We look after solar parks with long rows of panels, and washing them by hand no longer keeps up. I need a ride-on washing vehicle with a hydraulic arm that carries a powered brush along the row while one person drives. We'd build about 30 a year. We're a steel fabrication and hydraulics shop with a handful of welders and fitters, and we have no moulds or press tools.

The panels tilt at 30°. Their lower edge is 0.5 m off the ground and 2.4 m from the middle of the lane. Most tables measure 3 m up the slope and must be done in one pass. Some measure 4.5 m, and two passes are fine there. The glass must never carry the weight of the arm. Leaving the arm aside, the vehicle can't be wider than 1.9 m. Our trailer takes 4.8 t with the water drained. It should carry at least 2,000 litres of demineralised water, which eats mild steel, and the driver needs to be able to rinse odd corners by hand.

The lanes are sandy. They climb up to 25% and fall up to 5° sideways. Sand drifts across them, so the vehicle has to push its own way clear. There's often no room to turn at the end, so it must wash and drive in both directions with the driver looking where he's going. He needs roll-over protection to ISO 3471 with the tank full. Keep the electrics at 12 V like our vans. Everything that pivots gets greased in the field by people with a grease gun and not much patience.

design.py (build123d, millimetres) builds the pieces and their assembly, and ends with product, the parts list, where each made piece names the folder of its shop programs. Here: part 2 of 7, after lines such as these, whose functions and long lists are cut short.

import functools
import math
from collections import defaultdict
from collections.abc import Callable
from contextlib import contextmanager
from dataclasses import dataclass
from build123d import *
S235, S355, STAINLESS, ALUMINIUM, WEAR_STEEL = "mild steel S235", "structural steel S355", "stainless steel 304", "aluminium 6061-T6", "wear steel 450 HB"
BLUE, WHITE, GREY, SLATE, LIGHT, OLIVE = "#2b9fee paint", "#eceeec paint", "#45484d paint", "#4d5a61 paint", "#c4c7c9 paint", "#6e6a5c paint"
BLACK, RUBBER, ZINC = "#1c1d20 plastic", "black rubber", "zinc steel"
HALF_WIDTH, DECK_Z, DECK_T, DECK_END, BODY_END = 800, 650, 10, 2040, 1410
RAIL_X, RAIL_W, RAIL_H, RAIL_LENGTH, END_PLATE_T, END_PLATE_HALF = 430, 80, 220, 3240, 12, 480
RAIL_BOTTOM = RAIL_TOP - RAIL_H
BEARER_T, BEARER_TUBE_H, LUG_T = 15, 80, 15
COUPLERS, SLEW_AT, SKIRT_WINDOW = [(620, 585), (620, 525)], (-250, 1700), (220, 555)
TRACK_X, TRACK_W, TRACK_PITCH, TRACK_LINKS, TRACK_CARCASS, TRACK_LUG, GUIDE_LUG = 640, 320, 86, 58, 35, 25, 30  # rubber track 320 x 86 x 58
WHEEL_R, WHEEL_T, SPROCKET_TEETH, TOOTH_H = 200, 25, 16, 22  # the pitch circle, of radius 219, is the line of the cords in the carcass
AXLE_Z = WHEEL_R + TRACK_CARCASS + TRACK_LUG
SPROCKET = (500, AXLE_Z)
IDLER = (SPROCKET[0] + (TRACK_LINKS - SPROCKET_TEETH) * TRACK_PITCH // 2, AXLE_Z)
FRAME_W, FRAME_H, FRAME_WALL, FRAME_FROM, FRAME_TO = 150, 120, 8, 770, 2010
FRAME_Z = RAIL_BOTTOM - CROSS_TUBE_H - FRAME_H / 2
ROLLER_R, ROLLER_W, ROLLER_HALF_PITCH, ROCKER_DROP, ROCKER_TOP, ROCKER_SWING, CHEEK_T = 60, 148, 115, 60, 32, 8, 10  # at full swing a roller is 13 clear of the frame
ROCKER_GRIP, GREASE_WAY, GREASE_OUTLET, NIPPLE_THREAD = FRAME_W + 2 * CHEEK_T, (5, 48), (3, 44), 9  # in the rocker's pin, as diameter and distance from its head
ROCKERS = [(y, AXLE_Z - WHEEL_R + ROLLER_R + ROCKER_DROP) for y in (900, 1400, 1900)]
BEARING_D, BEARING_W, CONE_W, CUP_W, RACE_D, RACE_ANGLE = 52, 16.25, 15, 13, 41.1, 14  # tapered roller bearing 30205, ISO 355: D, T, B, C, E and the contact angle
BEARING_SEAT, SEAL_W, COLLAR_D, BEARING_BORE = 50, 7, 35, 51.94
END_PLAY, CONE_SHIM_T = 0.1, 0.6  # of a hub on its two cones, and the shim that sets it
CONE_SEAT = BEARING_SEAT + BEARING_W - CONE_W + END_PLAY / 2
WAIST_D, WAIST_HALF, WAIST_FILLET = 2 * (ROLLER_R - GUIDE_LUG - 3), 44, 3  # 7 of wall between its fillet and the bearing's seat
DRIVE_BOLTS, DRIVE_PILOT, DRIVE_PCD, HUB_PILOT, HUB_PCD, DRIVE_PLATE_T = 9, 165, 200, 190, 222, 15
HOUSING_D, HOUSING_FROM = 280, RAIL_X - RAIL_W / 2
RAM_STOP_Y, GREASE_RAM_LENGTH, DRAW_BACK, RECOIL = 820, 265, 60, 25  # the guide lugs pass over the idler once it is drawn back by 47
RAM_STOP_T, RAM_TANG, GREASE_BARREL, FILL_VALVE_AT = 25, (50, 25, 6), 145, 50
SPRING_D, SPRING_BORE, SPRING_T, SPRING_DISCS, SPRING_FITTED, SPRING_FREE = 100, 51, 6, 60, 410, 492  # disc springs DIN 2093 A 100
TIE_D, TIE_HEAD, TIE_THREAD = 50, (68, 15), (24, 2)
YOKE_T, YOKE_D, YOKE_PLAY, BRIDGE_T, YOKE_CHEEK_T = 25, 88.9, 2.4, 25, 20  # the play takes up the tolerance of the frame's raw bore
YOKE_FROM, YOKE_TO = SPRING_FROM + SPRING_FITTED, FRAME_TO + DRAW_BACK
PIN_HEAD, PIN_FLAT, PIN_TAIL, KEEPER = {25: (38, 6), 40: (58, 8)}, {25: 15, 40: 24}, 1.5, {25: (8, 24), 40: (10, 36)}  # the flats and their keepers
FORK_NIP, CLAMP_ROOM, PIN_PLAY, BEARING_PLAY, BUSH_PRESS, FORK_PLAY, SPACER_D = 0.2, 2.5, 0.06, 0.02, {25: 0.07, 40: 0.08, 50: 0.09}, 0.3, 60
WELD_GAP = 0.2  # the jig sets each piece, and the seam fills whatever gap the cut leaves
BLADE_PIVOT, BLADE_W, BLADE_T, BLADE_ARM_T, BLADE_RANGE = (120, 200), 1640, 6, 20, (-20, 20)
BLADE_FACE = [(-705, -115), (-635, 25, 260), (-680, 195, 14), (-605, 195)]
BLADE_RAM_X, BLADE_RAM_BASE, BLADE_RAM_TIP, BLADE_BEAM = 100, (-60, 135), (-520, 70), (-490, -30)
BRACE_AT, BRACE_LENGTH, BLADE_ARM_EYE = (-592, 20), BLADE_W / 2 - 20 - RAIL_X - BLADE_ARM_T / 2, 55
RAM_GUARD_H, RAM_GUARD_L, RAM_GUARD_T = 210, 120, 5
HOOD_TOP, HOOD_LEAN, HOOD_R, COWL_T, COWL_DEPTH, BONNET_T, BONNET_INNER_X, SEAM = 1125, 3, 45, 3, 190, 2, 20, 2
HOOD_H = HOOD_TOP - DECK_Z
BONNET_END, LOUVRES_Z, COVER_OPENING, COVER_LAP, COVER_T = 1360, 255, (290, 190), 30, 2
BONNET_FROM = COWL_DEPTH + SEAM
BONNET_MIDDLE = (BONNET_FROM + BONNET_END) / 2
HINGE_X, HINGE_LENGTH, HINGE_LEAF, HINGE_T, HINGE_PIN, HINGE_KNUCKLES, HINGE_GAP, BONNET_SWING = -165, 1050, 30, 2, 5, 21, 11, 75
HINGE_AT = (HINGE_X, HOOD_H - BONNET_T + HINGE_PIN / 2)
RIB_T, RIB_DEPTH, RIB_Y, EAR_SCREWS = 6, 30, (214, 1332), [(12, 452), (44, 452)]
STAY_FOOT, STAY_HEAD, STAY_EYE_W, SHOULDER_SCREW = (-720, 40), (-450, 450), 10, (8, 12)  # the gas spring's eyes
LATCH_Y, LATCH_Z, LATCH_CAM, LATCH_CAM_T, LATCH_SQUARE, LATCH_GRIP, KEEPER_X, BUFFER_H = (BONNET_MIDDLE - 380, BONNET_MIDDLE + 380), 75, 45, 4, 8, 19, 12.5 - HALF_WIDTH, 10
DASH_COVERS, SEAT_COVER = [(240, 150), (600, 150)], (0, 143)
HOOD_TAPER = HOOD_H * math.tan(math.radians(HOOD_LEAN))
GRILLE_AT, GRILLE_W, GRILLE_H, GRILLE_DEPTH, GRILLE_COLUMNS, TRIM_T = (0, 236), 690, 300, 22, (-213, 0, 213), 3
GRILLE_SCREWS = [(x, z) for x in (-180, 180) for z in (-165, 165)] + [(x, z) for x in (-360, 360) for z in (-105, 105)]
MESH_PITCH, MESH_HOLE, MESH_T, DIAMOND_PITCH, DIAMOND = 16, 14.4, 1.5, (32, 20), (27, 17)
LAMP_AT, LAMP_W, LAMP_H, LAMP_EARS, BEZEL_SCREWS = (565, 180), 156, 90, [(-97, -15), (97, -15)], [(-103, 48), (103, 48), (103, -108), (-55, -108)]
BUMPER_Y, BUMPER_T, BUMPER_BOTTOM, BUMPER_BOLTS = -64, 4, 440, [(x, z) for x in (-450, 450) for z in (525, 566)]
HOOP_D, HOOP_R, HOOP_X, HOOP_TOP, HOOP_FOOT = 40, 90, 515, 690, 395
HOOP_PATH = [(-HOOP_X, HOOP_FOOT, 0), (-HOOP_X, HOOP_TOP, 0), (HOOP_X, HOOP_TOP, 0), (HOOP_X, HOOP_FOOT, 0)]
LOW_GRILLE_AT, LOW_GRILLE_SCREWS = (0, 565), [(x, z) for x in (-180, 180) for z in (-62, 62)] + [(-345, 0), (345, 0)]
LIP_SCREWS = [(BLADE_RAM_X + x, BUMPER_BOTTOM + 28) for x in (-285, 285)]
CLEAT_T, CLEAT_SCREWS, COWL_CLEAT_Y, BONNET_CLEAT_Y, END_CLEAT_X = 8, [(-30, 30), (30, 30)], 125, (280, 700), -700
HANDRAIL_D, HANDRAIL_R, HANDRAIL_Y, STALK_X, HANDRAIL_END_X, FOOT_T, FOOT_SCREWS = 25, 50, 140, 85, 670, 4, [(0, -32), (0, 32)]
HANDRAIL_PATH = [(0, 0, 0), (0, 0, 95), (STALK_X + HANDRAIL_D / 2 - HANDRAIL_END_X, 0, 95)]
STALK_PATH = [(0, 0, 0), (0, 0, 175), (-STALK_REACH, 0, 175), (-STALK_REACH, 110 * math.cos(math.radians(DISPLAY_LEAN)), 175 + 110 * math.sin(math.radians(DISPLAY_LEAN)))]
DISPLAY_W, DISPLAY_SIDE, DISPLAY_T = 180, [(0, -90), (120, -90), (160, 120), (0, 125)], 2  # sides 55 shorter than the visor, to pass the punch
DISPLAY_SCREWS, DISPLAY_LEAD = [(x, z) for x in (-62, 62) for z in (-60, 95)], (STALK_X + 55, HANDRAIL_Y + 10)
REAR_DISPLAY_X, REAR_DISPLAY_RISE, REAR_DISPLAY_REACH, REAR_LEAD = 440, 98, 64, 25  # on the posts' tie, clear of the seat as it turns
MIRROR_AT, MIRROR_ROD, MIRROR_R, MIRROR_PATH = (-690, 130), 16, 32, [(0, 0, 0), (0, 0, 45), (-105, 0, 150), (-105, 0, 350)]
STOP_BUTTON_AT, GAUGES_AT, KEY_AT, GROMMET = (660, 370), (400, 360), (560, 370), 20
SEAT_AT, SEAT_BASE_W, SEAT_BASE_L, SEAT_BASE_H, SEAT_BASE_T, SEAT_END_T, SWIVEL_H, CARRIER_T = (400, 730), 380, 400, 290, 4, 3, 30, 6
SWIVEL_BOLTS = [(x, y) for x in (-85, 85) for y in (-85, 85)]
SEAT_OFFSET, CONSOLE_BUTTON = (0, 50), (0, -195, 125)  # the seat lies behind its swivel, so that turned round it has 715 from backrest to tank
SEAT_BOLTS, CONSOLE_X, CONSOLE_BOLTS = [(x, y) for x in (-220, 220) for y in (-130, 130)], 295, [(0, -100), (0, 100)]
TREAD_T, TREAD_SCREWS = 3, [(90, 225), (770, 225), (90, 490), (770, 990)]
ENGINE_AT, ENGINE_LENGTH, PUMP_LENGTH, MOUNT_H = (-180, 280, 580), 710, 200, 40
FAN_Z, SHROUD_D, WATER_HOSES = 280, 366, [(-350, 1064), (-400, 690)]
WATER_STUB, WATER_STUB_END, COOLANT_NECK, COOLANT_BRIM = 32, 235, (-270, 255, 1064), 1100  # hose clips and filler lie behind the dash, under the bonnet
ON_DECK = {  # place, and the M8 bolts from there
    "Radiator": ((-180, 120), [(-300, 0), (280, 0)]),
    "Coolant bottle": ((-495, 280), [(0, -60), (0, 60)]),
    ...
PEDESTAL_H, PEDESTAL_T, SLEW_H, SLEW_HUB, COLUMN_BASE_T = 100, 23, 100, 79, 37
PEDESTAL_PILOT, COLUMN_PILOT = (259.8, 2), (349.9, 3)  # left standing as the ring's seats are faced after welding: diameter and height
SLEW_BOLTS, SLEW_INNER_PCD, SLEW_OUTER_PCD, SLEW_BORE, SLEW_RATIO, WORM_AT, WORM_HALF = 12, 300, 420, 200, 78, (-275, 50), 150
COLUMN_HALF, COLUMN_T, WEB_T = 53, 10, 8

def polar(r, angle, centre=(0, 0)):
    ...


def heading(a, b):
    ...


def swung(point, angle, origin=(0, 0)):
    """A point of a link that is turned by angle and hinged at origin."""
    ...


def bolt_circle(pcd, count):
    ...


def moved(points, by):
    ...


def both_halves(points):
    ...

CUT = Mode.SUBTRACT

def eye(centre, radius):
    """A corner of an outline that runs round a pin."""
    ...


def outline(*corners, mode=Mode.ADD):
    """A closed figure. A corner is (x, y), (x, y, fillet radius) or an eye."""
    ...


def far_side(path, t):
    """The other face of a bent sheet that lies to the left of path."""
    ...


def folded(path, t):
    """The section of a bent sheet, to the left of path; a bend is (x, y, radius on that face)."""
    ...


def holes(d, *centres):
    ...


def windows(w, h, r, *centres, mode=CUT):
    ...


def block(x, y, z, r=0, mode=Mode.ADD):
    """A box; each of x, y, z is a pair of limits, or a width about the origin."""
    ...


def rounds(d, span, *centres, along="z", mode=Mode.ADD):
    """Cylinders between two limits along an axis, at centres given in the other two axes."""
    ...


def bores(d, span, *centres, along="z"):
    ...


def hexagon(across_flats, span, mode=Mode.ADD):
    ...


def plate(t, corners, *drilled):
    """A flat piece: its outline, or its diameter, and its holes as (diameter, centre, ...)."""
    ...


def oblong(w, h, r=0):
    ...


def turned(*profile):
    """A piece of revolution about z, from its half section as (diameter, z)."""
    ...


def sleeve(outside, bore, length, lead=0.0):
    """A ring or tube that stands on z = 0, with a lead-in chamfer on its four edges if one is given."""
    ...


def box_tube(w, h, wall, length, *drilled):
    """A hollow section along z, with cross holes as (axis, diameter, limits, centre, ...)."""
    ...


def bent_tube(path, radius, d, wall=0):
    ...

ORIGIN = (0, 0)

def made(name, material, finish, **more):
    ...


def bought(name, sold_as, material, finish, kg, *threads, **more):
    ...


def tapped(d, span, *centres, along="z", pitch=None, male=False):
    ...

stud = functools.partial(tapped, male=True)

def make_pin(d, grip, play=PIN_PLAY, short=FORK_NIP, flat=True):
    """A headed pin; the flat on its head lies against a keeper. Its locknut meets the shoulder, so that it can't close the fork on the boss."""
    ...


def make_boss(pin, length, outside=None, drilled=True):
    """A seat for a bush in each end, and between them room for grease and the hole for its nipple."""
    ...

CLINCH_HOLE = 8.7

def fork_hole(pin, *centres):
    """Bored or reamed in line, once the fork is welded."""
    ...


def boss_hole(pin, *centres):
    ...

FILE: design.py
@made("Left skirt", S235, GREY)
def make_left_skirt(couplers=True):
    with BuildPart() as skirt:
        with BuildSketch(Plane.XY.offset(RAIL_BOTTOM)):
            folded([(END_PLATE_HALF, 0), (HALF_WIDTH, 0, HOOD_R), (HALF_WIDTH, BODY_END)], 4)
        extrude(amount=RAIL_H)
        with BuildSketch(Plane.YZ):
            outline((190, RAIL_BOTTOM), (400, 565, 150), (BODY_END, 565), (BODY_END, RAIL_BOTTOM))
            windows(60, 80, 8, SKIRT_WINDOW, mode=Mode.ADD)
        extrude(amount=HALF_WIDTH, mode=CUT)
        if couplers:
            bores(22.5, (0, 4), *COUPLERS, along="y")
    return skirt.part


@made("Right skirt", S235, GREY)
def make_right_skirt():
    return mirror(make_left_skirt(couplers=False), Plane.YZ)


@bought("Quick coupler", "flat-face bulkhead coupler ISO 16028 12.5 with dust cap", "steel", ZINC, 0.25, stud(22, (0, -20), pitch=1.5))
def make_quick_coupler():
    with BuildPart() as coupler:
        hexagon(32, (0, 10))
        add(turned((0, -20), (22, -20), (22, 0), (30, 0), (30, 32), (24, 36), (0, 36)))
    return coupler.part


@bought("Bulkhead nut", "bulkhead nut M22x1.5", "steel", ZINC, 0.03, tapped(22, (0, 7), pitch=1.5))
def make_bulkhead_nut():
    with BuildPart() as nut:
        hexagon(30, (0, 7))
        bores(22, (0, 7))
    return nut.part


@made("Pedestal beam", S355, GREY)
def make_pedestal_beam():
    return box_tube(100, PEDESTAL_H, 8, 2 * END_PLATE_HALF)


@made("Pedestal plate", S355, GREY)
def make_pedestal_plate(faced=True):
    blank = plate(PEDESTAL_T + PEDESTAL_PILOT[1], oblong(500, 500, 40), (SLEW_BORE, ORIGIN), (16, *bolt_circle(SLEW_INNER_PCD, SLEW_BOLTS)))
    with BuildPart() as piece:
        add(blank)
        if faced:
            with Locations((0, 0, PEDESTAL_T)):
                add(sleeve(720, *PEDESTAL_PILOT), mode=CUT)
    return piece.part


@made("Blade bearer", S355, GREY)
def make_blade_bearer():
    return plate(BEARER_T, both_halves([(END_PLATE_HALF + 10, 0), (END_PLATE_HALF + 10, 210, 10)]))


@made("Bearer tube", S355, GREY)
def make_bearer_tube():
    return box_tube(160, BEARER_TUBE_H, 8, 2 * RAIL_X - RAIL_W)


def hanging_lug(t, drop, front, back):
    return plate(t, [eye(ORIGIN, 45), (back, drop), (-front, drop)], fork_hole(40, ORIGIN))


@made("Blade pivot lug", S355, GREY)
def make_blade_pivot_lug():
    return hanging_lug(LUG_T, RAIL_BOTTOM - BEARER_T - BLADE_PIVOT[1], 80, 80)


@made("Blade ram lug", S355, GREY)
def make_blade_ram_lug():
    return hanging_lug(COLUMN_T, RAIL_BOTTOM - BEARER_T - BLADE_PIVOT[1] - BLADE_RAM_BASE[1], 50, 110)


# ---- Running gear

@made("Track frame", S355, GREY)
def make_track_frame():
    return box_tube(FRAME_W, FRAME_H, FRAME_WALL, FRAME_TO - FRAME_FROM, ("x", 25, (-FRAME_W, FRAME_W), (0, RAM_STOP_Y + FILL_VALVE_AT - FRAME_FROM)))


@made("Ram stop", S355, GREY)
def make_ram_stop():
    """A bulkhead, welded to all four walls of the track frame. The grease ram's base bears on it, and the slot keeps the fill valve at its hole."""
    with BuildPart() as bulkhead:
        with BuildSketch():
            RectangleRounded(FRAME_W - 2 * FRAME_WALL - WELD_GAP, FRAME_H - 2 * FRAME_WALL - WELD_GAP, FRAME_WALL)
            windows(RAM_TANG[0] + 1, RAM_TANG[1] + 1, RAM_TANG[2], ORIGIN)
        extrude(amount=RAM_STOP_T)
    return bulkhead.part


STOP_EDGE = both_halves([swung((x, ROCKER_TOP), -ROCKER_SWING) for x in (-100, -60)])


@made("Rocker stop", S355, GREY)
def make_rocker_stop():
    """At each end of its swing the rocker plate's top edge lies flat on it."""
    return plate(DRIVE_PLATE_T, [*STOP_EDGE, *both_halves([(STOP_EDGE[-1][0], 72, 8)])])


@made("Drive plate", S355, GREY)
def make_drive_plate():
    """Its tongue is also the inner stop of the first rocker."""
    stop, top = moved(STOP_EDGE, (ROCKERS[0][0] - SPROCKET[0], ROCKERS[0][1] - AXLE_Z)), FRAME_Z - AXLE_Z + 42
    return plate(DRIVE_PLATE_T, [eye(ORIGIN, HOUSING_D / 2 + 9), (220, stop[0][1], 60), *stop, (stop[-1][0], top, 10), (220, top, 60)], (DRIVE_PILOT + 1, ORIGIN), (13.5, *bolt_circle(DRIVE_PCD, DRIVE_BOLTS)))


@made("Drive housing", S355, GREY)
def make_drive_housing():
    return sleeve(HOUSING_D, HOUSING_D - 16, TRACK_X - FRAME_W / 2 - DRIVE_PLATE_T - HOUSING_FROM)


@made("Housing saddle", S355, GREY)
def make_housing_saddle():
    rise = RAIL_BOTTOM - AXLE_Z
    return plate(DRIVE_PLATE_T, [eye(ORIGIN, rise - 2), (200, rise), (-200, rise)], (HOUSING_D + WELD_GAP, ORIGIN))


@made("Rocker boss", S355, GREY)
def make_rocker_boss():
    return make_boss(25, FRAME_W - 1, 2 * (FRAME_Z - FRAME_H / 2 - ROCKERS[0][1]), drilled=False)


def make_rocker_pin():
    """Greased from its head, outside the rocker. The cross hole lies level, out of the load, and opens between the bushes."""
    (d, end), face, blank = GREASE_WAY, -PIN_HEAD[25][1], make_pin(25, ROCKER_GRIP)
    with BuildPart() as piece:
        add(blank)
        add(turned((0, face), (6, face), (6, face + NIPPLE_THREAD), (d, face + NIPPLE_THREAD), (d, end), (0, end + 0.3 * d)), mode=CUT)
        bores(GREASE_OUTLET[0], (-25, 25), (0, GREASE_OUTLET[1]), along="x")
    return piece.part


@made("Top roller lug", S355, GREY)
def make_top_roller_lug():
    return plate(CHEEK_T, [eye(ORIGIN, 30), (-45, -115, 8), (45, -115, 8)], (25 + FORK_PLAY, ORIGIN))


ROLLER_AXLES = [(-ROLLER_HALF_PITCH, -ROCKER_DROP), (ROLLER_HALF_PITCH, -ROCKER_DROP)]


@made("Rocker plate", S355, GREY)
def make_rocker_plate():
    return plate(CHEEK_T, [*(eye(centre, 28) for centre in ROLLER_AXLES), *both_halves([(97, ROCKER_TOP, 10)])], (25, ORIGIN, *ROLLER_AXLES))


def bearing_housing(*outside):
    """A hub with a seat for a bearing and a seal at each end, and between them an oil bath that is filled for life; outside is half of its outer contour."""
    half = [*outside, (BEARING_BORE + 1, ROLLER_W / 2), (BEARING_BORE, ROLLER_W / 2 - 0.5), (BEARING_BORE, BEARING_SEAT), (BEARING_D - 8, BEARING_SEAT)]
    return turned(*half, *[(d, -z) for d, z in half[::-1]])


@made("Roller", "steel C45", GREY)
def make_roller(filleted=True):
    blank = bearing_housing((WAIST_D, WAIST_HALF), (2 * ROLLER_R, WAIST_HALF), (2 * ROLLER_R, ROLLER_W / 2 - 3), (2 * ROLLER_R - 6, ROLLER_W / 2))
    with BuildPart() as roller:
        add(blank)
        if filleted:
            fillet([e for e in roller.edges().filter_by(GeomType.CIRCLE) if math.isclose(e.radius, WAIST_D / 2)], WAIST_FILLET)
    return roller.part


@made("Idler hub", S355, GREY)
def make_idler_hub():
    return bearing_housing((78, ROLLER_W / 2 - 2), (74, ROLLER_W / 2))


@made("Idler wheel", S355, GREY)
def make_idler_wheel():
    return plate(WHEEL_T, 2 * WHEEL_R, (78 + WELD_GAP, ORIGIN), (85, *bolt_circle(235, 6)))


ROLLER_BEARING = "tapered roller bearing 30205, 25 x 52 x 16.25"


def raceway(z):
    """Its diameter, z from the cup's back face."""
    return RACE_D + 2 * z * math.tan(math.radians(RACE_ANGLE))


@bought("Roller bearing", ROLLER_BEARING, "steel", "steel", 0.05)
def make_roller_bearing():
    """The cup."""
    return turned((RACE_D, 0), (BEARING_D, 0), (BEARING_D, CUP_W), (raceway(CUP_W), CUP_W))


@bought("Roller bearing cone", ROLLER_BEARING, "steel", "steel", 0.1)
def make_roller_bearing_cone():
    """The inner ring with its rollers and cage."""
    inset = BEARING_W - CONE_W
    return turned((25, 0), (34, 0), (34, 1), (raceway(inset + 1), 1), (raceway(CUP_W), CUP_W - inset), (38, CONE_W - 1), (38, CONE_W), (25, CONE_W))


@bought("Cone shim", f"shim ring DIN 988 25 x 35 x {CONE_SHIM_T}", "steel", "steel", 0.002)
def make_cone_shim():
    """Each hub is clamped on a mandrel with its own bearings and spacer, and clocked; the shim is then picked from 0.3 to 1.3, in steps of 0.05, for 0.05 to 0.1 of end play."""
    return sleeve(35, 25.1, CONE_SHIM_T)


@bought("Roller seal", "cassette shaft seal 35 x 52 x 7", "rubber NBR", RUBBER, 0.015)
def make_roller_seal():
    return turned((COLLAR_D, 0), (38, 0), (40, 5), (48, 5), (48, 0), (BEARING_D + 0.2, 0), (BEARING_D + 0.2, SEAL_W), (COLLAR_D + 1, SEAL_W))


@made("Seal collar", "steel C45", ZINC)
def make_seal_collar():
    return sleeve(COLLAR_D, 25.1, FRAME_W / 2 - CONE_SEAT - CONE_W, 0.5)


@made("Cone spacer", "steel C45", "steel")
def make_cone_spacer():
    return sleeve(32, 25.1, 2 * CONE_SEAT - CONE_SHIM_T, 0.5)


@made("Yoke tube", S355, GREY)
def make_yoke_tube():
    return sleeve(YOKE_D, YOKE_D - 24, YOKE_TO - YOKE_FROM - YOKE_T)


YOKE_GUIDE = oblong(FRAME_W - 2 * FRAME_WALL - YOKE_PLAY, FRAME_H - 2 * FRAME_WALL - YOKE_PLAY, 12)


@made("Spring seat", S355, GREY, threads=tapped(TIE_THREAD[0], (0, YOKE_T), pitch=TIE_THREAD[1]))
def make_spring_seat():
    return plate(YOKE_T, YOKE_GUIDE, (TIE_THREAD[0], ORIGIN))


@made("Spring plate", S355, GREY)
def make_spring_plate():
    return plate(YOKE_T, YOKE_GUIDE, (SPRING_BORE, ORIGIN))


TIE_LENGTH = YOKE_T + SPRING_FITTED


@made("Tie rod", "alloy steel 42CrMo4", "steel", threads=stud(TIE_THREAD[0], (TIE_LENGTH + 3, TIE_LENGTH + YOKE_T), pitch=TIE_THREAD[1]))
def make_tie_rod(spanner_holes=True):
    """Guides the discs and cages their preload, so that the track bears only the tension that the grease sets."""
    (head, head_h), (thread, pitch), end = TIE_HEAD, TIE_THREAD, TIE_LENGTH + YOKE_T
    relief = thread - 1.6 * pitch
    with BuildPart() as rod:
        add(turned((0, -head_h), (head - 3, -head_h), (head, 1.5 - head_h), (head, 0), (TIE_D, 0), (TIE_D, TIE_LENGTH - 3), (TIE_D - 3, TIE_LENGTH), (relief, TIE_LENGTH),
                   (relief, TIE_LENGTH + 3), (thread, TIE_LENGTH + 3), (thread, end - pitch), (thread - 2 * pitch, end), (0, end)))
        if spanner_holes:
            with Locations(*[(*centre, -head_h) for centre in bolt_circle(45, 2)]):
                add(turned((0, 0), (8, 0), (8, 8), (0, 10.4)), mode=CUT)
    return rod.part


@made("Yoke guide", S355, GREY)
def make_yoke_guide():
    return plate(YOKE_T, YOKE_GUIDE, (YOKE_D + WELD_GAP, ORIGIN))


@made("Yoke bridge", S355, GREY)
def make_yoke_bridge():
    return plate(BRIDGE_T, oblong(FRAME_W + 2 * YOKE_CHEEK_T + 24, FRAME_H, 10))


@made("Yoke cheek", S355, GREY)
def make_yoke_cheek():
    """Sized for a skid turn with a full tank: 12.4 kN up and 7.4 kN sideways at the idler's rim."""
    reach, rise = IDLER[0] - YOKE_TO - BRIDGE_T, FRAME_Z - AXLE_Z
    return plate(YOKE_CHEEK_T, [eye(ORIGIN, 38), (-reach, rise + 52), (-reach, rise - 52)], (25 + FORK_PLAY, ORIGIN))


@bought("Recoil spring", f"stack of {SPRING_DISCS} disc springs DIN 2093 A 100, 470 N/mm, free length {SPRING_FREE}", "spring steel", "blackened steel", 16.4)
def make_recoil_spring():
    """40 kN as caged and 51 kN at the stop; the drive puts 37 kN on the idler at its rated torque, and 51 kN at its peak."""
    pitch = SPRING_FITTED / SPRING_DISCS

    def gaps(rim, root, first):
        return [corner for k in range(first, SPRING_DISCS, 2) for corner in ((rim, (k - 1) * pitch + SPRING_T), (root, k * pitch), (rim, (k + 1) * pitch - SPRING_T))]

    return turned((SPRING_BORE, pitch - SPRING_T), (SPRING_D - 4, 0), (SPRING_D, 0), *gaps(SPRING_D, SPRING_BORE + 4, 1), (SPRING_D, SPRING_FITTED), (SPRING_D - 4, SPRING_FITTED),
                  (SPRING_BORE, SPRING_FITTED - pitch + SPRING_T), *gaps(SPRING_BORE, SPRING_D - 4, 2)[::-1])


@bought("Grease ram", "grease track adjuster, stroke 85, with fill valve and thrust cup", "steel", ZINC, 9)
def make_grease_ram():
    with BuildPart() as ram:
        rounds(70, (0, GREASE_BARREL))
        with BuildSketch():
            RectangleRounded(*RAM_TANG)
        extrude(amount=5 - RAM_STOP_T)
        chamfer(ram.edges().group_by(Axis.Z)[0], 3)
        rounds(14, (-55, 55), (0, FILL_VALVE_AT), along="x")  # fill valve and bleed screw, behind the holes in the track frame
        rounds(40, (GREASE_BARREL, GREASE_RAM_LENGTH))
        rounds(90, (GREASE_BARREL + DRAW_BACK, GREASE_RAM_LENGTH))
        with BuildSketch(Plane.XY.offset(GREASE_RAM_LENGTH - 15)):
            outline(*YOKE_GUIDE)
        extrude(amount=15)
        bores(TIE_HEAD[0] + 6, (GREASE_RAM_LENGTH - TIE_HEAD[1] - RECOIL, GREASE_RAM_LENGTH))
    return ram.part


TRAVEL_DRIVE = "two-speed piston travel motor with planetary gearbox 36:1 and spring-applied brake, 5.6 kNm"
DRIVE_FACE, HUB_FACE = -FRAME_W / 2, -WHEEL_T / 2


@bought("Travel motor", TRAVEL_DRIVE, "steel", GREY, 26, tapped(12, (DRIVE_FACE, DRIVE_FACE + 22), *bolt_circle(DRIVE_PCD, DRIVE_BOLTS)))
def make_travel_motor():
    with BuildPart() as motor:
        add(turned((0, -190), (150, -190), (150, -100), (DRIVE_PILOT, -95), (DRIVE_PILOT, DRIVE_FACE), (230, DRIVE_FACE), (230, DRIVE_FACE + 22), (120, DRIVE_FACE + 22), (120, 60), (0, 60)))
        block(110, 100, (-235, -190), 6)
        bores(12, (DRIVE_FACE, DRIVE_FACE + 22), *bolt_circle(DRIVE_PCD, DRIVE_BOLTS))
    return motor.part


@bought("Travel hub", TRAVEL_DRIVE, "steel", GREY, 24, tapped(12, (HUB_FACE, HUB_FACE - 20), *bolt_circle(HUB_PCD, DRIVE_BOLTS)))
def make_travel_hub():
    with BuildPart() as hub:
        add(turned((120.1, DRIVE_FACE + 22.1), (180, DRIVE_FACE + 22.1), (180, HUB_FACE - 20), (250, HUB_FACE - 20), (250, HUB_FACE), (HUB_PILOT, HUB_FACE), (HUB_PILOT, 100),
                   (170, 110), (0, 110), (0, 60.1), (120.1, 60.1)))
        bores(12, (HUB_FACE - 20, HUB_FACE), *bolt_circle(HUB_PCD, DRIVE_BOLTS))
        rounds(18, (110, 114), *bolt_circle(110, 2))
    return hub.part


@made("Sprocket", WEAR_STEEL, GREY)
def make_sprocket():
    with BuildPart() as sprocket:
        with BuildSketch():
            Circle(WHEEL_R)
            with PolarLocations(WHEEL_R, SPROCKET_TEETH):
                outline((-5, -19), (TOOTH_H, -8, 5), (TOOTH_H, 8, 5), (-5, 19))
            holes(HUB_PILOT + 1, ORIGIN)
            holes(13.5, *bolt_circle(HUB_PCD, DRIVE_BOLTS))
        extrude(amount=WHEEL_T)
    return sprocket.part


def track_stations(phase):
    """A place for each link on the track's inner face, with x pointing outward."""
    straight, half_turn, stations = IDLER[0] - SPROCKET[0], SPROCKET_TEETH / 2, []
    run = TRACK_LINKS / 2 - half_turn
    for k in range(TRACK_LINKS):
        lap, link = divmod(k + phase, TRACK_LINKS / 2)
        angle = 90 + 180 * (lap + min(link / half_turn, 1))
        along = max(link - half_turn, 0) / run
        stations.append(Location(polar(WHEEL_R, angle, (straight * (1 - along if lap else along), 0)), angle))
    return stations


@bought("Rubber track", "rubber track belt 320 x 86 x 58 with steel cords and cores", "rubber", RUBBER, 165)
def make_rubber_track():
    straight, tip = IDLER[0] - SPROCKET[0], TRACK_CARCASS + TRACK_LUG
    with BuildPart() as track:
        with BuildSketch():
            outline(eye(ORIGIN, WHEEL_R + TRACK_CARCASS), eye((straight, 0), WHEEL_R + TRACK_CARCASS))
            outline(eye(ORIGIN, WHEEL_R), eye((straight, 0), WHEEL_R), mode=CUT)
        extrude(amount=TRACK_W / 2, both=True)
        for side, phase in ((1, 0.25), (-1, 0.75)):
            with BuildSketch(Plane.XY.offset(side * 6)):
                with Locations(*track_stations(phase)):
                    outline((TRACK_CARCASS - 3, -25), (tip, -16), (tip, 16), (TRACK_CARCASS - 3, 25))
            extrude(amount=side * (TRACK_W / 2 - 6))
            with BuildSketch(Plane.XY.offset(side * 18)):
                with Locations(*track_stations(0.5)):
                    outline((3, -20), (3, 20), (-GUIDE_LUG, 9), (-GUIDE_LUG, -9))
            extrude(amount=side * 24)
        with BuildSketch():
            with Locations(*track_stations(0)):
                outline((-5, -26), (TOOTH_H + 3, -14), (TOOTH_H + 3, 14), (-5, 26))
        extrude(amount=WHEEL_T / 2 + 3, both=True, mode=CUT)
    return track.part


# ---- Dozer blade

BLADE_BACK = BLADE_FACE[:2] + [polar(-25, heading(*BLADE_FACE[1:3]), BLADE_FACE[2])]


@made("Mouldboard", S355, OLIVE)
def make_mouldboard():
    with BuildPart() as board:
        with BuildSketch():
            folded(BLADE_FACE, BLADE_T)
        extrude(amount=BLADE_W / 2, both=True)
    return board.part


@made("Cutting edge", WEAR_STEEL, OLIVE)
def make_cutting_edge():
    return plate(12, both_halves([(BLADE_W / 2, 0, 5), (BLADE_W / 2, 80, 5)]))


@made("Blade rib", S355, OLIVE)
def make_blade_rib():
    return plate(10, [*BLADE_BACK, (-605, 180, 10), (-530, 80, 30), (-530, -45, 30)])


@made("Blade brace", S355, OLIVE)
def make_blade_brace():
    return box_tube(100, 100, 8, BRACE_LENGTH)


@made("Blade arm", S355, OLIVE)
def make_blade_arm():
    lashing_eye = (-420, 165)
    with BuildPart() as arm:
        add(plate(BLADE_ARM_T, [*BLADE_BACK, (-455, 140), eye(lashing_eye, 28), (-385, 140), (-250, 125, 20), (-200, 55, 30), eye(ORIGIN, BLADE_ARM_EYE), (-400, -95)], boss_hole(40, ORIGIN), (25, lashing_eye)))
        bores(6, (0, BLADE_ARM_EYE + 1), (0, BLADE_ARM_T / 2), along="x")  # for the grease nipple
    return arm.part


@made("Blade beam", S355, OLIVE)
def make_blade_beam():
    return box_tube(160, 100, 8, 2 * RAIL_X - BLADE_ARM_T)


@made("Blade rod lug", S355, OLIVE)
def make_blade_rod_lug():
    drop = BLADE_RAM_TIP[1] - BLADE_BEAM[1] - 50
    return plate(LUG_T, [eye(ORIGIN, 40), (-34, -drop), (70, -drop)], fork_hole(40, ORIGIN))


@made("Ram guard", S235, "#a9a79a paint")
def make_ram_guard():
    with BuildPart() as guard:
        with BuildSketch():
            folded(both_halves([(150, 0), (150, 160, 12), (70, RAM_GUARD_H, 12)]), RAM_GUARD_T)
        extrude(amount=RAM_GUARD_L)
        bores(13.5, (0, RAM_GUARD_H), (0, RAM_GUARD_L / 2), along="y")
    return guard.part


# ---- Bumper

@made("Bumper", S235, GREY)
def make_bumper():
    half, top = HOOP_X - HOOP_D / 2, HOOP_TOP - HOOP_D / 2
    with BuildPart() as bumper:
        with BuildSketch(Plane.YZ):
            folded([(top, BUMPER_T), (BUMPER_BOTTOM, BUMPER_T, 10), (BUMPER_BOTTOM, BUMPER_Y + 2)], BUMPER_T)
        extrude(amount=half, both=True)
        with BuildSketch():
            outline(*both_halves([(half, 0), (half, top, HOOP_R - HOOP_D / 2)]))
            windows(650, 96, 5, LOW_GRILLE_AT)
            holes(13.5, *BUMPER_BOLTS)
            holes(CLINCH_HOLE, *moved(LOW_GRILLE_SCREWS, LOW_GRILLE_AT), *LIP_SCREWS)
        extrude(amount=100, both=True, mode=Mode.INTERSECT)
    return bumper.part

@made("Bumper hoop", S235, GREY)
def make_bumper_hoop():
    return bent_tube(HOOP_PATH, HOOP_R, HOOP_D, 4)


@bought("Hoop plug", "ribbed tube plug 40 x 4", "HDPE", BLACK, 0.008)
def make_hoop_plug():
    return turned((0, -5), (HOOP_D - 6, -5), (HOOP_D, -2), (HOOP_D, 0), *[(HOOP_D - under, z + dz) for z in (0, 5, 10) for under, dz in ((10, 0), (10, 2), (7.92, 2), (7.92, 4))], (HOOP_D - 12, 16), (HOOP_D - 12, 0), (0, 0))


@made("Bumper spacer", S235, GREY)
def make_bumper_spacer():
    return sleeve(22, 14, -BUMPER_Y)


@made("Lower grille", S235, GREY)
def make_lower_grille():
    with BuildPart() as grille:
        with BuildSketch():
            RectangleRounded(720, 148, 12)
            windows(192, 70, 10, *[(x, 0) for x in GRILLE_COLUMNS])
            holes(6.6, *LOW_GRILLE_SCREWS)
        extrude(amount=TRIM_T)
    return grille.part


def mesh(height, hole, pitch, row_pitch, columns, rows):
    """A sheet with staggered rows of holes of that outline."""
    centres = [((k - (columns - 1 - row % 2) / 2) * pitch, (row - (rows - 1) / 2) * row_pitch) for row in range(rows) for k in range(columns - row % 2)]
    with BuildPart() as sheet:
        with BuildSketch():
            Rectangle(204, height)
            with Locations(*centres):
                outline(*hole, mode=CUT)
        extrude(amount=MESH_T)
    return sheet.part


@made("Lower mesh", S235, "#6b6e70 paint")
def make_lower_mesh():
    x, y = DIAMOND[0] / 2, DIAMOND[1] / 2
    return mesh(84, [(x, 0), (0, y), (-x, 0), (0, -y)], DIAMOND_PITCH[0], DIAMOND_PITCH[1] / 2, 6, 7)


@made("Grille mesh", S235, GREY)
def make_grille_mesh():
    cos30 = math.cos(math.pi / 6)
    return mesh(124, [polar(MESH_HOLE / 2 / cos30, 30 + 60 * k) for k in range(6)], MESH_PITCH, MESH_PITCH * cos30, 12, 8)


# ---- Cowl and bonnet, standing on z = 0

def hood_skin(inset):
    """The hood's outer form, or the room that lies inset within it."""
    lean = math.radians(HOOD_LEAN)
    with BuildPart() as skin:
        for z in (-10, HOOD_H - inset):
            edge = z * math.tan(lean) + inset / math.cos(lean)
            with BuildSketch(Plane.XY.offset(z)):
                outline(*both_halves([(HALF_WIDTH - edge, edge), (HALF_WIDTH - edge, BODY_END)]))
        loft(ruled=True)
    solid = Solid(Shell([Face(Wire.make_polygon([e @ 0 for e in f.outer_wire().order_edges()])) for f in skin.faces()])).fix()
    return solid.fillet(HOOD_R - inset, [e for e in solid.edges() if e.center().Z > 0 and e.center().Y < BODY_END - 1])


LEAN_COS, LEAN_SIN = polar(1, HOOD_LEAN)
CORNER_INSET = ((HOOD_H - HOOD_R) * LEAN_SIN + HOOD_R) / LEAN_COS


def corner_normals(side):
    return [Vector(0, -LEAN_COS, LEAN_SIN), Vector(side * LEAN_COS, 0, LEAN_SIN), Vector(0, 0, 1)]


def corner_plane(side):
    """At the centre of the ball in which front, side and top meet, with z through the middle of that corner."""
    return Plane((side * (HALF_WIDTH - CORNER_INSET), CORNER_INSET, HOOD_H - HOOD_R), x_dir=(1, side, 0), z_dir=sum(corner_normals(side), Vector()))


def corner_wedge():
    tips = [corner_plane(1).to_local_coords(corner_plane(1).origin + normal * 3 * HOOD_R) for normal in corner_normals(1)]
    return Solid(Shell([Face(Wire.make_polygon(points)) for points in (tips, *[(Vector(), tips[k], tips[k - 1]) for k in range(3)])])).fix()


COWL_FACE = Plane((0, 0, 0), x_dir=(1, 0, 0), z_dir=(0, -LEAN_COS, LEAN_SIN))


def flank(x, y, side):
    """The leaning side of cowl or bonnet, with y up along it and z outward."""
    return Plane((x, y, 0), x_dir=(0, side, 0), z_dir=(side * LEAN_COS, 0, LEAN_SIN))


COWL_FLANKS = [flank(side * HALF_WIDTH, COWL_CLEAT_Y, side) for side in (1, -1)]
BONNET_FLANKS = [flank(BONNET_INNER_X, y, 1) for y in BONNET_CLEAT_Y]
BONNET_BACK = Plane((END_CLEAT_X, BONNET_END - 3, 0), x_dir=(-1, 0, 0), z_dir=(0, 1, 0))
LATCH_KEEPERS = [Plane((KEEPER_X, y, 0), x_dir=(0, -1, 0), z_dir=(-1, 0, 0)) for y in LATCH_Y]
COWL_FEET = [(STALK_X, HANDRAIL_Y), (HANDRAIL_END_X, HANDRAIL_Y), MIRROR_AT]
COWL_TOP_SCREWS = [screw for foot in COWL_FEET for screw in moved(FOOT_SCREWS, foot)]


@made("Cowl", S235, BLUE)
def make_cowl():
    lamps, outer, inner, wedge = both_halves([LAMP_AT]), hood_skin(0), hood_skin(COWL_T), corner_wedge()
    with BuildPart() as cowl:
        add(outer)
        add(inner, mode=CUT)
        block(4 * HALF_WIDTH, (-10, COWL_DEPTH), (0.1, 2 * HOOD_H), mode=Mode.INTERSECT)
        for side in (1, -1):
            add(corner_plane(side) * wedge, mode=CUT)
            with Locations(Plane(corner_plane(side).origin, x_dir=(0, 1, 0), z_dir=corner_normals(side)[1])):
                block((0, COWL_DEPTH), tuple(sorted((0, -side * 0.5))), (0, 2 * HOOD_R), mode=CUT)  # the seam under the top's rolled lip
        with BuildSketch(COWL_FACE):
            windows(425, 262, 10, (GRILLE_COLUMNS[0] / 2, GRILLE_AT[1]), mode=Mode.ADD)
            windows(LAMP_W + 8, LAMP_H + 8, 12, *lamps, mode=Mode.ADD)
            windows(218, 30, 5, *moved(lamps, (0, LAMP_EARS[0][1])), mode=Mode.ADD)
            with Locations(*moved(GRILLE_SCREWS, GRILLE_AT), *both_halves(moved(BEZEL_SCREWS, LAMP_AT))):
                Circle(CLINCH_HOLE / 2)
        extrude(amount=10, both=True, mode=CUT)
        with Locations(*COWL_FLANKS):
            bores(9, (-10, 10), *CLEAT_SCREWS)
        bores(CLINCH_HOLE, (HOOD_H - 10, HOOD_H), *COWL_TOP_SCREWS)
        bores(GROMMET, (HOOD_H - 10, HOOD_H), DISPLAY_LEAD)
    return cowl.part


@made("Cowl corner", "cast steel", BLUE)
def make_cowl_corner():
    with BuildPart() as corner:
        Sphere(HOOD_R, rotation=(0, 90, 0))
        Sphere(HOOD_R - COWL_T, rotation=(0, 90, 0), mode=CUT)
        add(corner_wedge(), mode=Mode.INTERSECT)
    return corner.part


def cover_screws(opening):
    x, y = [(size + COVER_LAP) / 2 for size in opening]
    return [(k * x, side * y) for k in ((-1, 0, 1) if x > 300 else (-1, 1)) for side in (-1, 1)]


def service_openings(plane, opening, *centres):
    """A window, and round it the holes for its cover's clinch nuts."""
    with BuildSketch(plane) as shape, Locations(*centres):
        RectangleRounded(*opening, 20)
        with Locations(*cover_screws(opening)):
            Circle(CLINCH_HOLE / 2)
    extrude(shape.sketch, amount=10, both=True, mode=CUT)


def cover_plate(opening):
    return plate(COVER_T, oblong(*[size + 2 * COVER_LAP for size in opening], 15), (6.6, *cover_screws(opening)))


@made("Access cover", S235, GREY)
def make_access_cover():
    with BuildPart() as cover:
        add(cover_plate(COVER_OPENING))
        with BuildSketch(), GridLocations(140, 16, 2, 11):
            SlotOverall(130, 10)  # in the dash they add 0.056 m2 to the grille's 0.066 for the cooling air
        extrude(amount=COVER_T, mode=CUT)
    return cover.part


@made("Dash panel", S235, BLUE)
def make_dash_panel():
    """It closes the cowl from side to side round the fan's ring, so that no hot air returns in front of the coolers.
    The opening, which the shroud's back covers, runs out at the bottom: the cowl lifts off over hoses and filler."""
    edge, top, fan, r = HALF_WIDTH - COWL_T - WELD_GAP / 2, HOOD_H - COWL_T - WELD_GAP / 2, ENGINE_AT[0], SHROUD_D / 2 + 3
    with BuildPart() as panel:
        with BuildSketch():
            outline(*both_halves([(edge, 0), (edge - HOOD_TAPER, top, HOOD_R - COWL_T)]))
            neck, upper, lower = moved([COOLANT_NECK[::2], *WATER_HOSES], (0, -DECK_Z))
            outline(eye((fan, FAN_HEIGHT), r), eye(neck, WATER_STUB / 2 + 3), eye(upper, WATER_STUB / 2 + 3), (lower[0] - 28, -1), (fan + r, -1), mode=CUT)
            holes(CLINCH_HOLE, *EAR_SCREWS)
            holes(22.5, STOP_BUTTON_AT, KEY_AT, GAUGES_AT)
        extrude(amount=COWL_T)
        service_openings(Plane.XY, COVER_OPENING, *DASH_COVERS)
    return panel.part


BONNET_SECTION = [(BONNET_INNER_X, 0), (BONNET_INNER_X - HOOD_TAPER, HOOD_H, HOOD_R), (HOOD_TAPER - HALF_WIDTH, HOOD_H, HOOD_R), (-HALF_WIDTH, 0)]
BONNET_LIFT = BONNET_T * LEAN_SIN
SIDE_SECTION = [polar(BONNET_LIFT, 90 + HOOD_LEAN, BONNET_SECTION[0]), BONNET_SECTION[1], (HINGE_X + HINGE_GAP / 2, HOOD_H)]
LID_SECTION = [(HINGE_X - HINGE_GAP / 2, HOOD_H), BONNET_SECTION[2], polar(SEAM, 90 - HOOD_LEAN, BONNET_SECTION[3])]


@made("Bonnet", S235, BLUE)
def make_bonnet():
    """Top and outer flank swing up as one, and lay open the coolant filler, dipstick, oil filler, battery and air cleaner."""
    with BuildPart() as bonnet:
        with BuildSketch(Plane.XZ.offset(-BONNET_END)):
            folded(LID_SECTION, BONNET_T)
        extrude(amount=BONNET_END - BONNET_FROM)
        with BuildSketch(flank(-HALF_WIDTH, BONNET_MIDDLE, -1)):
            with Locations((0, LOUVRES_Z)), GridLocations(235, 22, 4, 11):
                SlotOverall(215, 10)  # cooling air leaves here
            with Locations(*[(y - BONNET_MIDDLE, LATCH_Z) for y in LATCH_Y]):
                Circle(22.5 / 2)
        extrude(amount=10, both=True, mode=CUT)
    return bonnet.part


@made("Bonnet side", S235, BLUE)
def make_bonnet_side():
    with BuildPart() as side:
        with BuildSketch(Plane.XZ.offset(-BONNET_END)):
            folded(SIDE_SECTION, BONNET_T)
        extrude(amount=BONNET_END - BONNET_FROM)
        with Locations(*BONNET_FLANKS):
            bores(9, (-10, 10), *CLEAT_SCREWS)
    return side.part


@made("Bonnet ear", S235, BLUE)
def make_bonnet_ear():
    """It lies in the seam, and carries the hinge's front end on the dash."""
    inner, outer = SIDE_SECTION[-1][0] + 5, EAR_SCREWS[1][0] + 14
    corners = [(inner, 0), (inner, -32, 5), (0, -150, 5), (18, -150, 5), (outer, -40, 20), (outer, -8, 10), (-HOOD_R, 0)]  # from the bonnet's top
    return plate(SEAM, moved(corners, (0, HOOD_H)), (6.6, *EAR_SCREWS))


@made("Bonnet rib", S235, BLUE)
def make_bonnet_rib():
    path = [(HINGE_X - HINGE_LEAF - 5, HOOD_H), LID_SECTION[1], polar(15, 90 - HOOD_LEAN, BONNET_SECTION[3])]
    with BuildPart() as rib:
        with BuildSketch():
            folded(far_side(path, BONNET_T), RIB_DEPTH)
            outline(eye(STAY_HEAD, 14), *moved(both_halves([(40, 0)]), STAY_HEAD))
            holes(6, STAY_HEAD)
        extrude(amount=RIB_T)
    return rib.part


HINGE = f"weld-on continuous hinge {2 * HINGE_LEAF} x {HINGE_T} with a pin of {HINGE_PIN}, cut to {HINGE_LENGTH}"


def hinge_leaf(side, gaps):
    """A leaf about the pin's axis, with every other knuckle cut away."""
    pitch, r = HINGE_LENGTH / HINGE_KNUCKLES, HINGE_PIN / 2 + HINGE_T
    block(tuple(sorted((0, side * HINGE_LEAF))), (-r, HINGE_T - r), HINGE_LENGTH)
    rounds(2 * r, (-HINGE_LENGTH / 2, HINGE_LENGTH / 2))
    with Locations(*[(0, 0, pitch * (2 * k + 1 - gaps)) for k in range(gaps)]):
        block(HINGE_GAP, HINGE_GAP, pitch + FORK_PLAY, mode=CUT)


@bought("Hinge leaf", HINGE, "steel", BLUE, 0.9)
def make_hinge_leaf():
    with BuildPart() as leaf:
        hinge_leaf(1, HINGE_KNUCKLES // 2)
        rounds(HINGE_PIN, (-HINGE_LENGTH / 2, HINGE_LENGTH / 2))
    return leaf.part


@bought("Hinge flap", HINGE, "steel", BLUE, 0.7)
def make_hinge_flap():
    with BuildPart() as flap:
        hinge_leaf(-1, HINGE_KNUCKLES // 2 + 1)
        bores(HINGE_PIN + 0.1, (-HINGE_LENGTH / 2, HINGE_LENGTH / 2))
    return flap.part


def stay_span(angle):
    return math.dist(STAY_FOOT, swung((STAY_HEAD[0] - HINGE_AT[0], STAY_HEAD[1] - HINGE_AT[1]), -angle, HINGE_AT))


# It gives 87 Nm against the shut bonnet's 92, and 69 Nm against the open one's 43.
GAS_SPRING, STAY_TUBE, STAY_GUIDE = "gas spring 10/22 with eyes, 300 N, 840 long, stroke 360", 455, 15


@bought("Stay tube", GAS_SPRING, "steel", "#1c1d20 paint", 0.4)
def make_stay_tube():
    with BuildPart() as tube:
        rounds(18, (-STAY_EYE_W / 2, STAY_EYE_W / 2))
        rounds(8, (6, 35), along="x")
        rounds(22, (35, STAY_TUBE), along="x")
        bores(19.1, (40, STAY_TUBE - STAY_GUIDE), along="x")
        bores(10.1, (40, STAY_TUBE), along="x")
        bores(SHOULDER_SCREW[0] + 0.1, (-STAY_EYE_W, STAY_EYE_W))
    return tube.part


@bought("Stay rod", GAS_SPRING, "steel", "chrome", 0.3)
def make_stay_rod():
    piston = stay_span(BONNET_SWING) - STAY_TUBE + STAY_GUIDE
    with BuildPart() as rod:
        rounds(18, (-STAY_EYE_W / 2, STAY_EYE_W / 2))
        rounds(8, (6, 20), along="x")
        rounds(10, (20, piston), along="x")
        rounds(19, (piston, piston + 10), along="x")
        bores(SHOULDER_SCREW[0] + 0.1, (-STAY_EYE_W, STAY_EYE_W))
    return rod.part


@made("Stay lug", S235, GREY)
def make_stay_lug():
    return plate(RIB_T, [eye(ORIGIN, 16), *both_halves([(28, -STAY_FOOT[1])])], (6, ORIGIN))


@bought("Shoulder screw", "shoulder screw ISO 7379 8 x 12, M6", "steel", "blackened steel", 0.012, stud(6, (0, -11)))
def make_shoulder_screw():
    d, length = SHOULDER_SCREW
    with BuildPart() as screw:
        add(turned((0, -11), (6, -11), (6, 0), (d, 0), (d, length), (13, length), (13, length + 5.5), (0, length + 5.5)))
        hexagon(4, (length + 2.2, length + 5.5), CUT)
    return screw.part


LATCH = "quarter-turn latch with wing handle and spring detent, grip 19, cam 45"


@bought("Latch housing", LATCH, "zinc", BLACK, 0.04, stud(22, (0, 1 - LATCH_GRIP), pitch=1.5))
def make_latch_housing():
    return turned((12.1, 0.05 - LATCH_GRIP), (22, 0.05 - LATCH_GRIP), (22, 0), (30, 0), (28, 4), (12.1, 4))


@bought("Latch handle", LATCH, "zinc", BLACK, 0.05, tapped(6, (-LATCH_GRIP - 3, 10 - LATCH_GRIP)))
def make_latch_handle():
    with BuildPart() as handle:
        block(LATCH_SQUARE, LATCH_SQUARE, (-LATCH_GRIP - 3, 0))
        rounds(12, (-LATCH_GRIP, 5))
        rounds(24, (4.05, 9))
        block(9, 52, (7, 24), 3)
        bores(6, (-LATCH_GRIP - 3, 10 - LATCH_GRIP))
    return handle.part


@bought("Latch cam", "flat cam 45 with a square hole of 8, for a quarter-turn latch", "steel", ZINC, 0.03)
def make_latch_cam():
    with BuildPart() as cam:
        block(20, (-LATCH_CAM, 10), (-LATCH_GRIP - LATCH_CAM_T, -LATCH_GRIP))
        block(LATCH_SQUARE + 0.1, LATCH_SQUARE + 0.1, (-LATCH_GRIP - LATCH_CAM_T, 0), mode=CUT)
    return cam.part


@bought("Bonnet buffer", "rubber buffer 20 x 10 with an M8 stud", "rubber NR", RUBBER, 0.012, stud(8, (0, -CLEAT_T)))
def make_bonnet_buffer():
    return turned((0, -CLEAT_T), (8, -CLEAT_T), (8, 0), (20, 0), (20, 3), (14, BUFFER_H), (0, BUFFER_H))


@made("Bonnet end", S235, BLUE)
def make_bonnet_end():
    edge = far_side(SIDE_SECTION, BONNET_T + WELD_GAP) + far_side(LID_SECTION, BONNET_T + SEAM)
    with BuildPart() as end:
        with BuildSketch():
            outline(*[(x, max(z, SEAM), *r) for x, z, *r in edge])
            with Locations((-400, 300)), GridLocations(260, 36, 2, 5):
                SlotOverall(220, 10, mode=CUT)
            windows(210, 112, 10, (ENGINE_AT[0], 0))  # over the pumps
            holes(9, *moved(CLEAT_SCREWS, (END_CLEAT_X, 0)))
        extrude(amount=BONNET_T)
    return end.part


@made("Hood cleat", S235, GREY)
def make_hood_cleat(foot=0.6):
    return plate(CLEAT_T, both_halves([(50, foot), (50, 50, 8)]), (8, *CLEAT_SCREWS))


@made("Upright cleat", S235, GREY)
def make_upright_cleat():
    return make_hood_cleat(foot=0)


@made("Grille flange", S235, GREY)
def make_grille_flange():
    x, y = GRILLE_W / 2 + 26, GRILLE_H / 2 + 24
    with BuildPart() as flange:
        with BuildSketch():
            outline(*both_halves([(180, -y - 6, 300), (x, 6 - y, 18), (x, y - 6, 18), (180, y + 6, 300)]))
            RectangleRounded(GRILLE_W - 16, GRILLE_H - 16, 8, mode=CUT)
            holes(6.6, *GRILLE_SCREWS)
        extrude(amount=TRIM_T)
    return flange.part


GRILLE_WINDOWS = [(x, z) for x in GRILLE_COLUMNS for z in (-66, 66)]


@made("Grille", S235, "#6b6e70 paint")
def make_grille():
    with BuildPart() as grille:
        for plane, across, along in ((Plane.XZ, GRILLE_W, GRILLE_H), (Plane.YZ, GRILLE_H, GRILLE_W)):
            with BuildSketch(plane):
                folded(both_halves([(across / 2, 0), (across / 2, GRILLE_DEPTH, 5)]), 2)
            extrude(amount=along / 2 - 7, both=True)
        with BuildSketch(), Locations(*GRILLE_WINDOWS):
            RectangleRounded(190, 114, 14)
        extrude(amount=GRILLE_DEPTH, mode=CUT)
    return grille.part


@made("Lamp bezel", S235, GREY)
def make_lamp_bezel():
    with BuildPart() as bezel:
        with BuildSketch():
            outline((118, -123, 18), (118, 63, 18), (-118, 63, 18), (-118, -60, 15), (-80, -85, 15), (-68, -123, 12))
            windows(LAMP_W + 1, LAMP_H + 1, 12, ORIGIN)
            holes(6.6, *BEZEL_SCREWS, *LAMP_EARS)
        extrude(amount=TRIM_T)
    return bezel.part


HEADLAMP = "flush headlamp 156 x 90, 12 V 55 W"


@bought("Headlamp", HEADLAMP, "PA6", BLACK, 0.35, tapped(6, (0, -14), *LAMP_EARS))
def make_headlamp():
    with BuildPart() as lamp:
        with BuildSketch(Plane.XY.offset(-65)):
            RectangleRounded(LAMP_W, LAMP_H, 12)
        extrude(amount=80)
        block(210, (LAMP_EARS[0][1] - 11, LAMP_EARS[0][1] + 11), (-14, 0))
        bores(6, (-14, 0), *LAMP_EARS)
    return lamp.part


@bought("Headlamp lens", HEADLAMP, "glass", "#e4e6e4 plastic", 0.15)
def make_headlamp_lens():
    with BuildPart() as lens:
        with BuildSketch(Plane.XY.offset(15)):
            RectangleRounded(LAMP_W - 10, LAMP_H - 10, 12)
        extrude(amount=9)
        fillet(lens.edges().group_by(Axis.Z)[-1], 7)
    return lens.part


@made("Rail foot", S235, SLATE)
def make_rail_foot():
    return plate(FOOT_T, oblong(44, 86, 15), (6.6, *FOOT_SCREWS), (5, ORIGIN))


@made("Handrail", S235, SLATE)
def make_handrail():
    return bent_tube(HANDRAIL_PATH, HANDRAIL_R, HANDRAIL_D, 2.5)


@made("Display stalk", S235, SLATE)
def make_display_stalk():
    return bent_tube(STALK_PATH, HANDRAIL_R, HANDRAIL_D, 2.5)


@made("Display hood", S235, "#8b9194 paint")
def make_display_hood():
    with BuildPart() as hood:
        with BuildSketch():
            folded(both_halves([(DISPLAY_W / 2, 250), (DISPLAY_W / 2, 0, 5)])[::-1], DISPLAY_T)
        extrude(amount=200, both=True)
        with BuildSketch(Plane.YZ):
            outline(*DISPLAY_SIDE[:3], (8, DISPLAY_SIDE[3][1]), DISPLAY_SIDE[3])
        extrude(amount=DISPLAY_W, both=True, mode=Mode.INTERSECT)
        bores(6.6, (0, DISPLAY_T), *DISPLAY_SCREWS, along="y")
    return hood.part


@made("Display visor", S235, "#8b9194 paint")
def make_display_visor():
    return plate(DISPLAY_T, both_halves([(DISPLAY_W / 2, 0), (DISPLAY_W / 2, 210, 5)]))


@bought("Display", "7 inch CAN display with loop-through camera input, 12 V 8 W", "PC", BLACK, 0.9, tapped(6, (0, 17), *DISPLAY_SCREWS, along="y"))
def make_display():
    with BuildPart() as display:
        block(160, (0, 45), (-78, 115), 5)
        block(130, (43, 45), (-35, 100), mode=CUT)
        rounds(14, (45, 48), *[(x, -56) for x in (-48, -16, 16, 48)], along="y")
        bores(6, (0, 17), *DISPLAY_SCREWS, along="y")
    return display.part


@made("Display bracket", S235, GREY)
def make_display_bracket():
    """It stands on the tie between the posts, and holds the display for the operator who faces rearward."""
    with BuildPart() as bracket:
        with BuildSketch(Plane.YZ):
            folded([(0, 115), (0, -REAR_DISPLAY_RISE, 6), (REAR_DISPLAY_REACH, -REAR_DISPLAY_RISE)], COWL_T)
        extrude(amount=80, both=True)
        bores(6.6, (0, COWL_T), *DISPLAY_SCREWS, along="y")
        bores(GROMMET, (-REAR_DISPLAY_RISE, COWL_T - REAR_DISPLAY_RISE), (0, REAR_LEAD))
    return bracket.part


@made("Mirror arm", S355, "#1c1d20 paint")
def make_mirror_arm():
    return bent_tube(MIRROR_PATH, MIRROR_R, MIRROR_ROD)


@bought("Mirror", "rear-view mirror 135 x 215 with a clamp for a 16 mm arm", "PP", BLACK, 0.5)
def make_mirror():
    with BuildPart() as glass:
        block((-5, 130), (10, 50), (-135, 80), 16)
        block((-14, 50), (-14, 20), (-45, 0), 4)
        rounds(56, (4, 12), (50, -22), along="y")  # the ball joint's cup
        with Locations((50, 2, -22)):
            Sphere(19)
        bores(MIRROR_ROD, (-45, 0))
        block((-14, 0), 2, (-45, 0), mode=CUT)
    return glass.part


def panel_unit(*front):
    """A control that is held in a hole of 22.5 by a nut."""
    return turned((0, -35), (22, -35), (22, 0), *front)


@bought("Stop button", "emergency stop button 22 mm, two break contacts, 12 V 10 A", "PA6", "#c0281e plastic", 0.08, stud(22, (0, -20), pitch=1.5))
def make_stop_button():
    return panel_unit((30, 0), (30, 18), (40, 18), (40, 26), (28, 32), (0, 32))


@bought("Key switch", "ignition key switch 22 mm, 12 V 30 A", "zinc", "chrome", 0.1, stud(22, (0, -20), pitch=1.5))
def make_key_switch():
    return panel_unit((32, 0), (28, 8), (0, 8))


@bought("Engine gauge", "combined hour, fuel and temperature gauge, 12 V 2 W", "PC", BLACK, 0.25, stud(22, (0, -20), pitch=1.5))
def make_engine_gauge():
    return panel_unit((110, 0), (104, 22), (96, 22), (96, 19), (0, 19))


# ---- Operator's station

@made("Tread plate", "aluminium 5052-H32", "#8a8666 paint")
def make_tread_plate():
    with BuildPart() as tread:
        with BuildSketch():
            outline((60, 200, 10), (795, 200, 10), (795, 1015, 10), (645, 1015, 10), (645, 515, 10), (60, 515, 10))
            with Locations((720, 610)), GridLocations(40, 96, 3, 7):
                Rectangle(14, 70, mode=CUT)
            with Locations((380, 358)), GridLocations(40, 96, 13, 3):
                Rectangle(14, 70, mode=CUT)
            holes(6.6, *TREAD_SCREWS)
        extrude(amount=TREAD_T)
    return tread.part


@made("Seat base", S235, GREY)
def make_seat_base():
    half = SEAT_BASE_W / 2
    with BuildPart() as base:
        with BuildSketch(Plane.XZ):
            folded(both_halves([(half + 45, SEAT_BASE_T), (half, SEAT_BASE_T, 5), (half, SEAT_BASE_H, 9)]), SEAT_BASE_T)
        extrude(amount=SEAT_BASE_L / 2, both=True)
        bores(9, (0, SEAT_BASE_H), *ON_DECK["Seat base"][1], *SWIVEL_BOLTS)
        bores(80, (0, SEAT_BASE_H))
    return base.part


@made("Seat base end", S235, GREY)
def make_seat_base_end():
    half = SEAT_BASE_W / 2 - SEAT_BASE_T - 0.2
    with BuildPart() as end:
        add(plate(SEAT_END_T, both_halves([(half, 1), (half, SEAT_BASE_H - SEAT_BASE_T - 0.2, 6)])))
        service_openings(Plane.XY, COVER_OPENING, SEAT_COVER)
    return end.part


SWIVEL = "ball seat swivel 300 with its own locking plunger at 0 and 180 degrees"


def swivel_half():
    with BuildPart() as half:
        rounds(300, (0, SWIVEL_H / 2))
        bores(80, (0, SWIVEL_H))
        bores(8, (0, SWIVEL_H / 2 - 1), *SWIVEL_BOLTS)
    return half.part


@bought("Swivel base", SWIVEL, "steel", ZINC, 3, tapped(8, (0, SWIVEL_H / 2 - 1), *SWIVEL_BOLTS))
def make_swivel_base():
    with BuildPart() as base:
        add(swivel_half())
        add(sleeve(160, 80, SWIVEL_H / 2 + 8))
    return base.part


@bought("Swivel top", SWIVEL, "steel", ZINC, 3, tapped(8, (0, SWIVEL_H / 2 - 1), *SWIVEL_BOLTS))
def make_swivel_top():
    with BuildPart() as top:
        add(swivel_half())
        bores(160.1, (SWIVEL_H / 2 - 8.1, SWIVEL_H))
        rounds(10, (145, 240), (0, 7), along="y")
    return top.part


CARRIER_SCREWS = moved(SEAT_BOLTS + both_halves(moved(CONSOLE_BOLTS, (CONSOLE_X, 0))), SEAT_OFFSET)


@made("Seat carrier", S235, GREY)
def make_seat_carrier():
    return plate(CARRIER_T, moved(oblong(660, 320, 40), SEAT_OFFSET), (9, *SWIVEL_BOLTS, *CARRIER_SCREWS), (80, ORIGIN))


@bought("Seat", "suspension seat with lap belt and seat switch", "PVC", BLACK, 28, tapped(8, (0, 16), *SEAT_BOLTS))
def make_seat():
    with BuildPart() as seat:
        with Locations(*both_halves([(SEAT_BOLTS[0][0], 0)])):
            block(30, 340, (0, 25))
        block(470, 380, (22, 80), 10)
        block(480, (-260, 220), (70, 165), 40)
        with Locations(Location((0, 170, 130), (-8, 0, 0))):
            block(450, (0, 95), (0, 480), 42)
        bores(8, (0, 16), *SEAT_BOLTS)
    return seat.part


BUTTON_SEAT = (CONSOLE_BUTTON[1], CONSOLE_BUTTON[1] + 38)


@bought("Joystick console", "armrest console with a servo joystick, 12 V", "PA6", "#2a2c2f plastic", 5, tapped(8, (0, 16), *CONSOLE_BOLTS),
        tapped(22, BUTTON_SEAT, CONSOLE_BUTTON[::2], along="y", pitch=1.5))
def make_joystick_console():
    with BuildPart() as console:
        block(60, 240, (0, 80))
        block(90, (-195, 150), (65, 190), 18)
        block(70, (-40, 170), (180, 260), 22)
        with Locations((0, -145, 188)):
            add(turned((0, 0), (72, 0), (60, 20), (46, 25), (40, 45), (22, 55), (30, 70), (40, 130), (44, 160), (30, 175), (0, 178)))
        bores(8, (0, 16), *CONSOLE_BOLTS)
        bores(22, BUTTON_SEAT, CONSOLE_BUTTON[::2], along="y")
    return console.part


@bought("Lance button", "push button 22 mm, one make contact, 12 V 1 A", "PA6", "#c0281e plastic", 0.03, stud(22, (0, -20), pitch=1.5))
def make_lance_button():
    return panel_unit((28, 0), (26, 5), (18, 5), (17, 9), (0, 9))
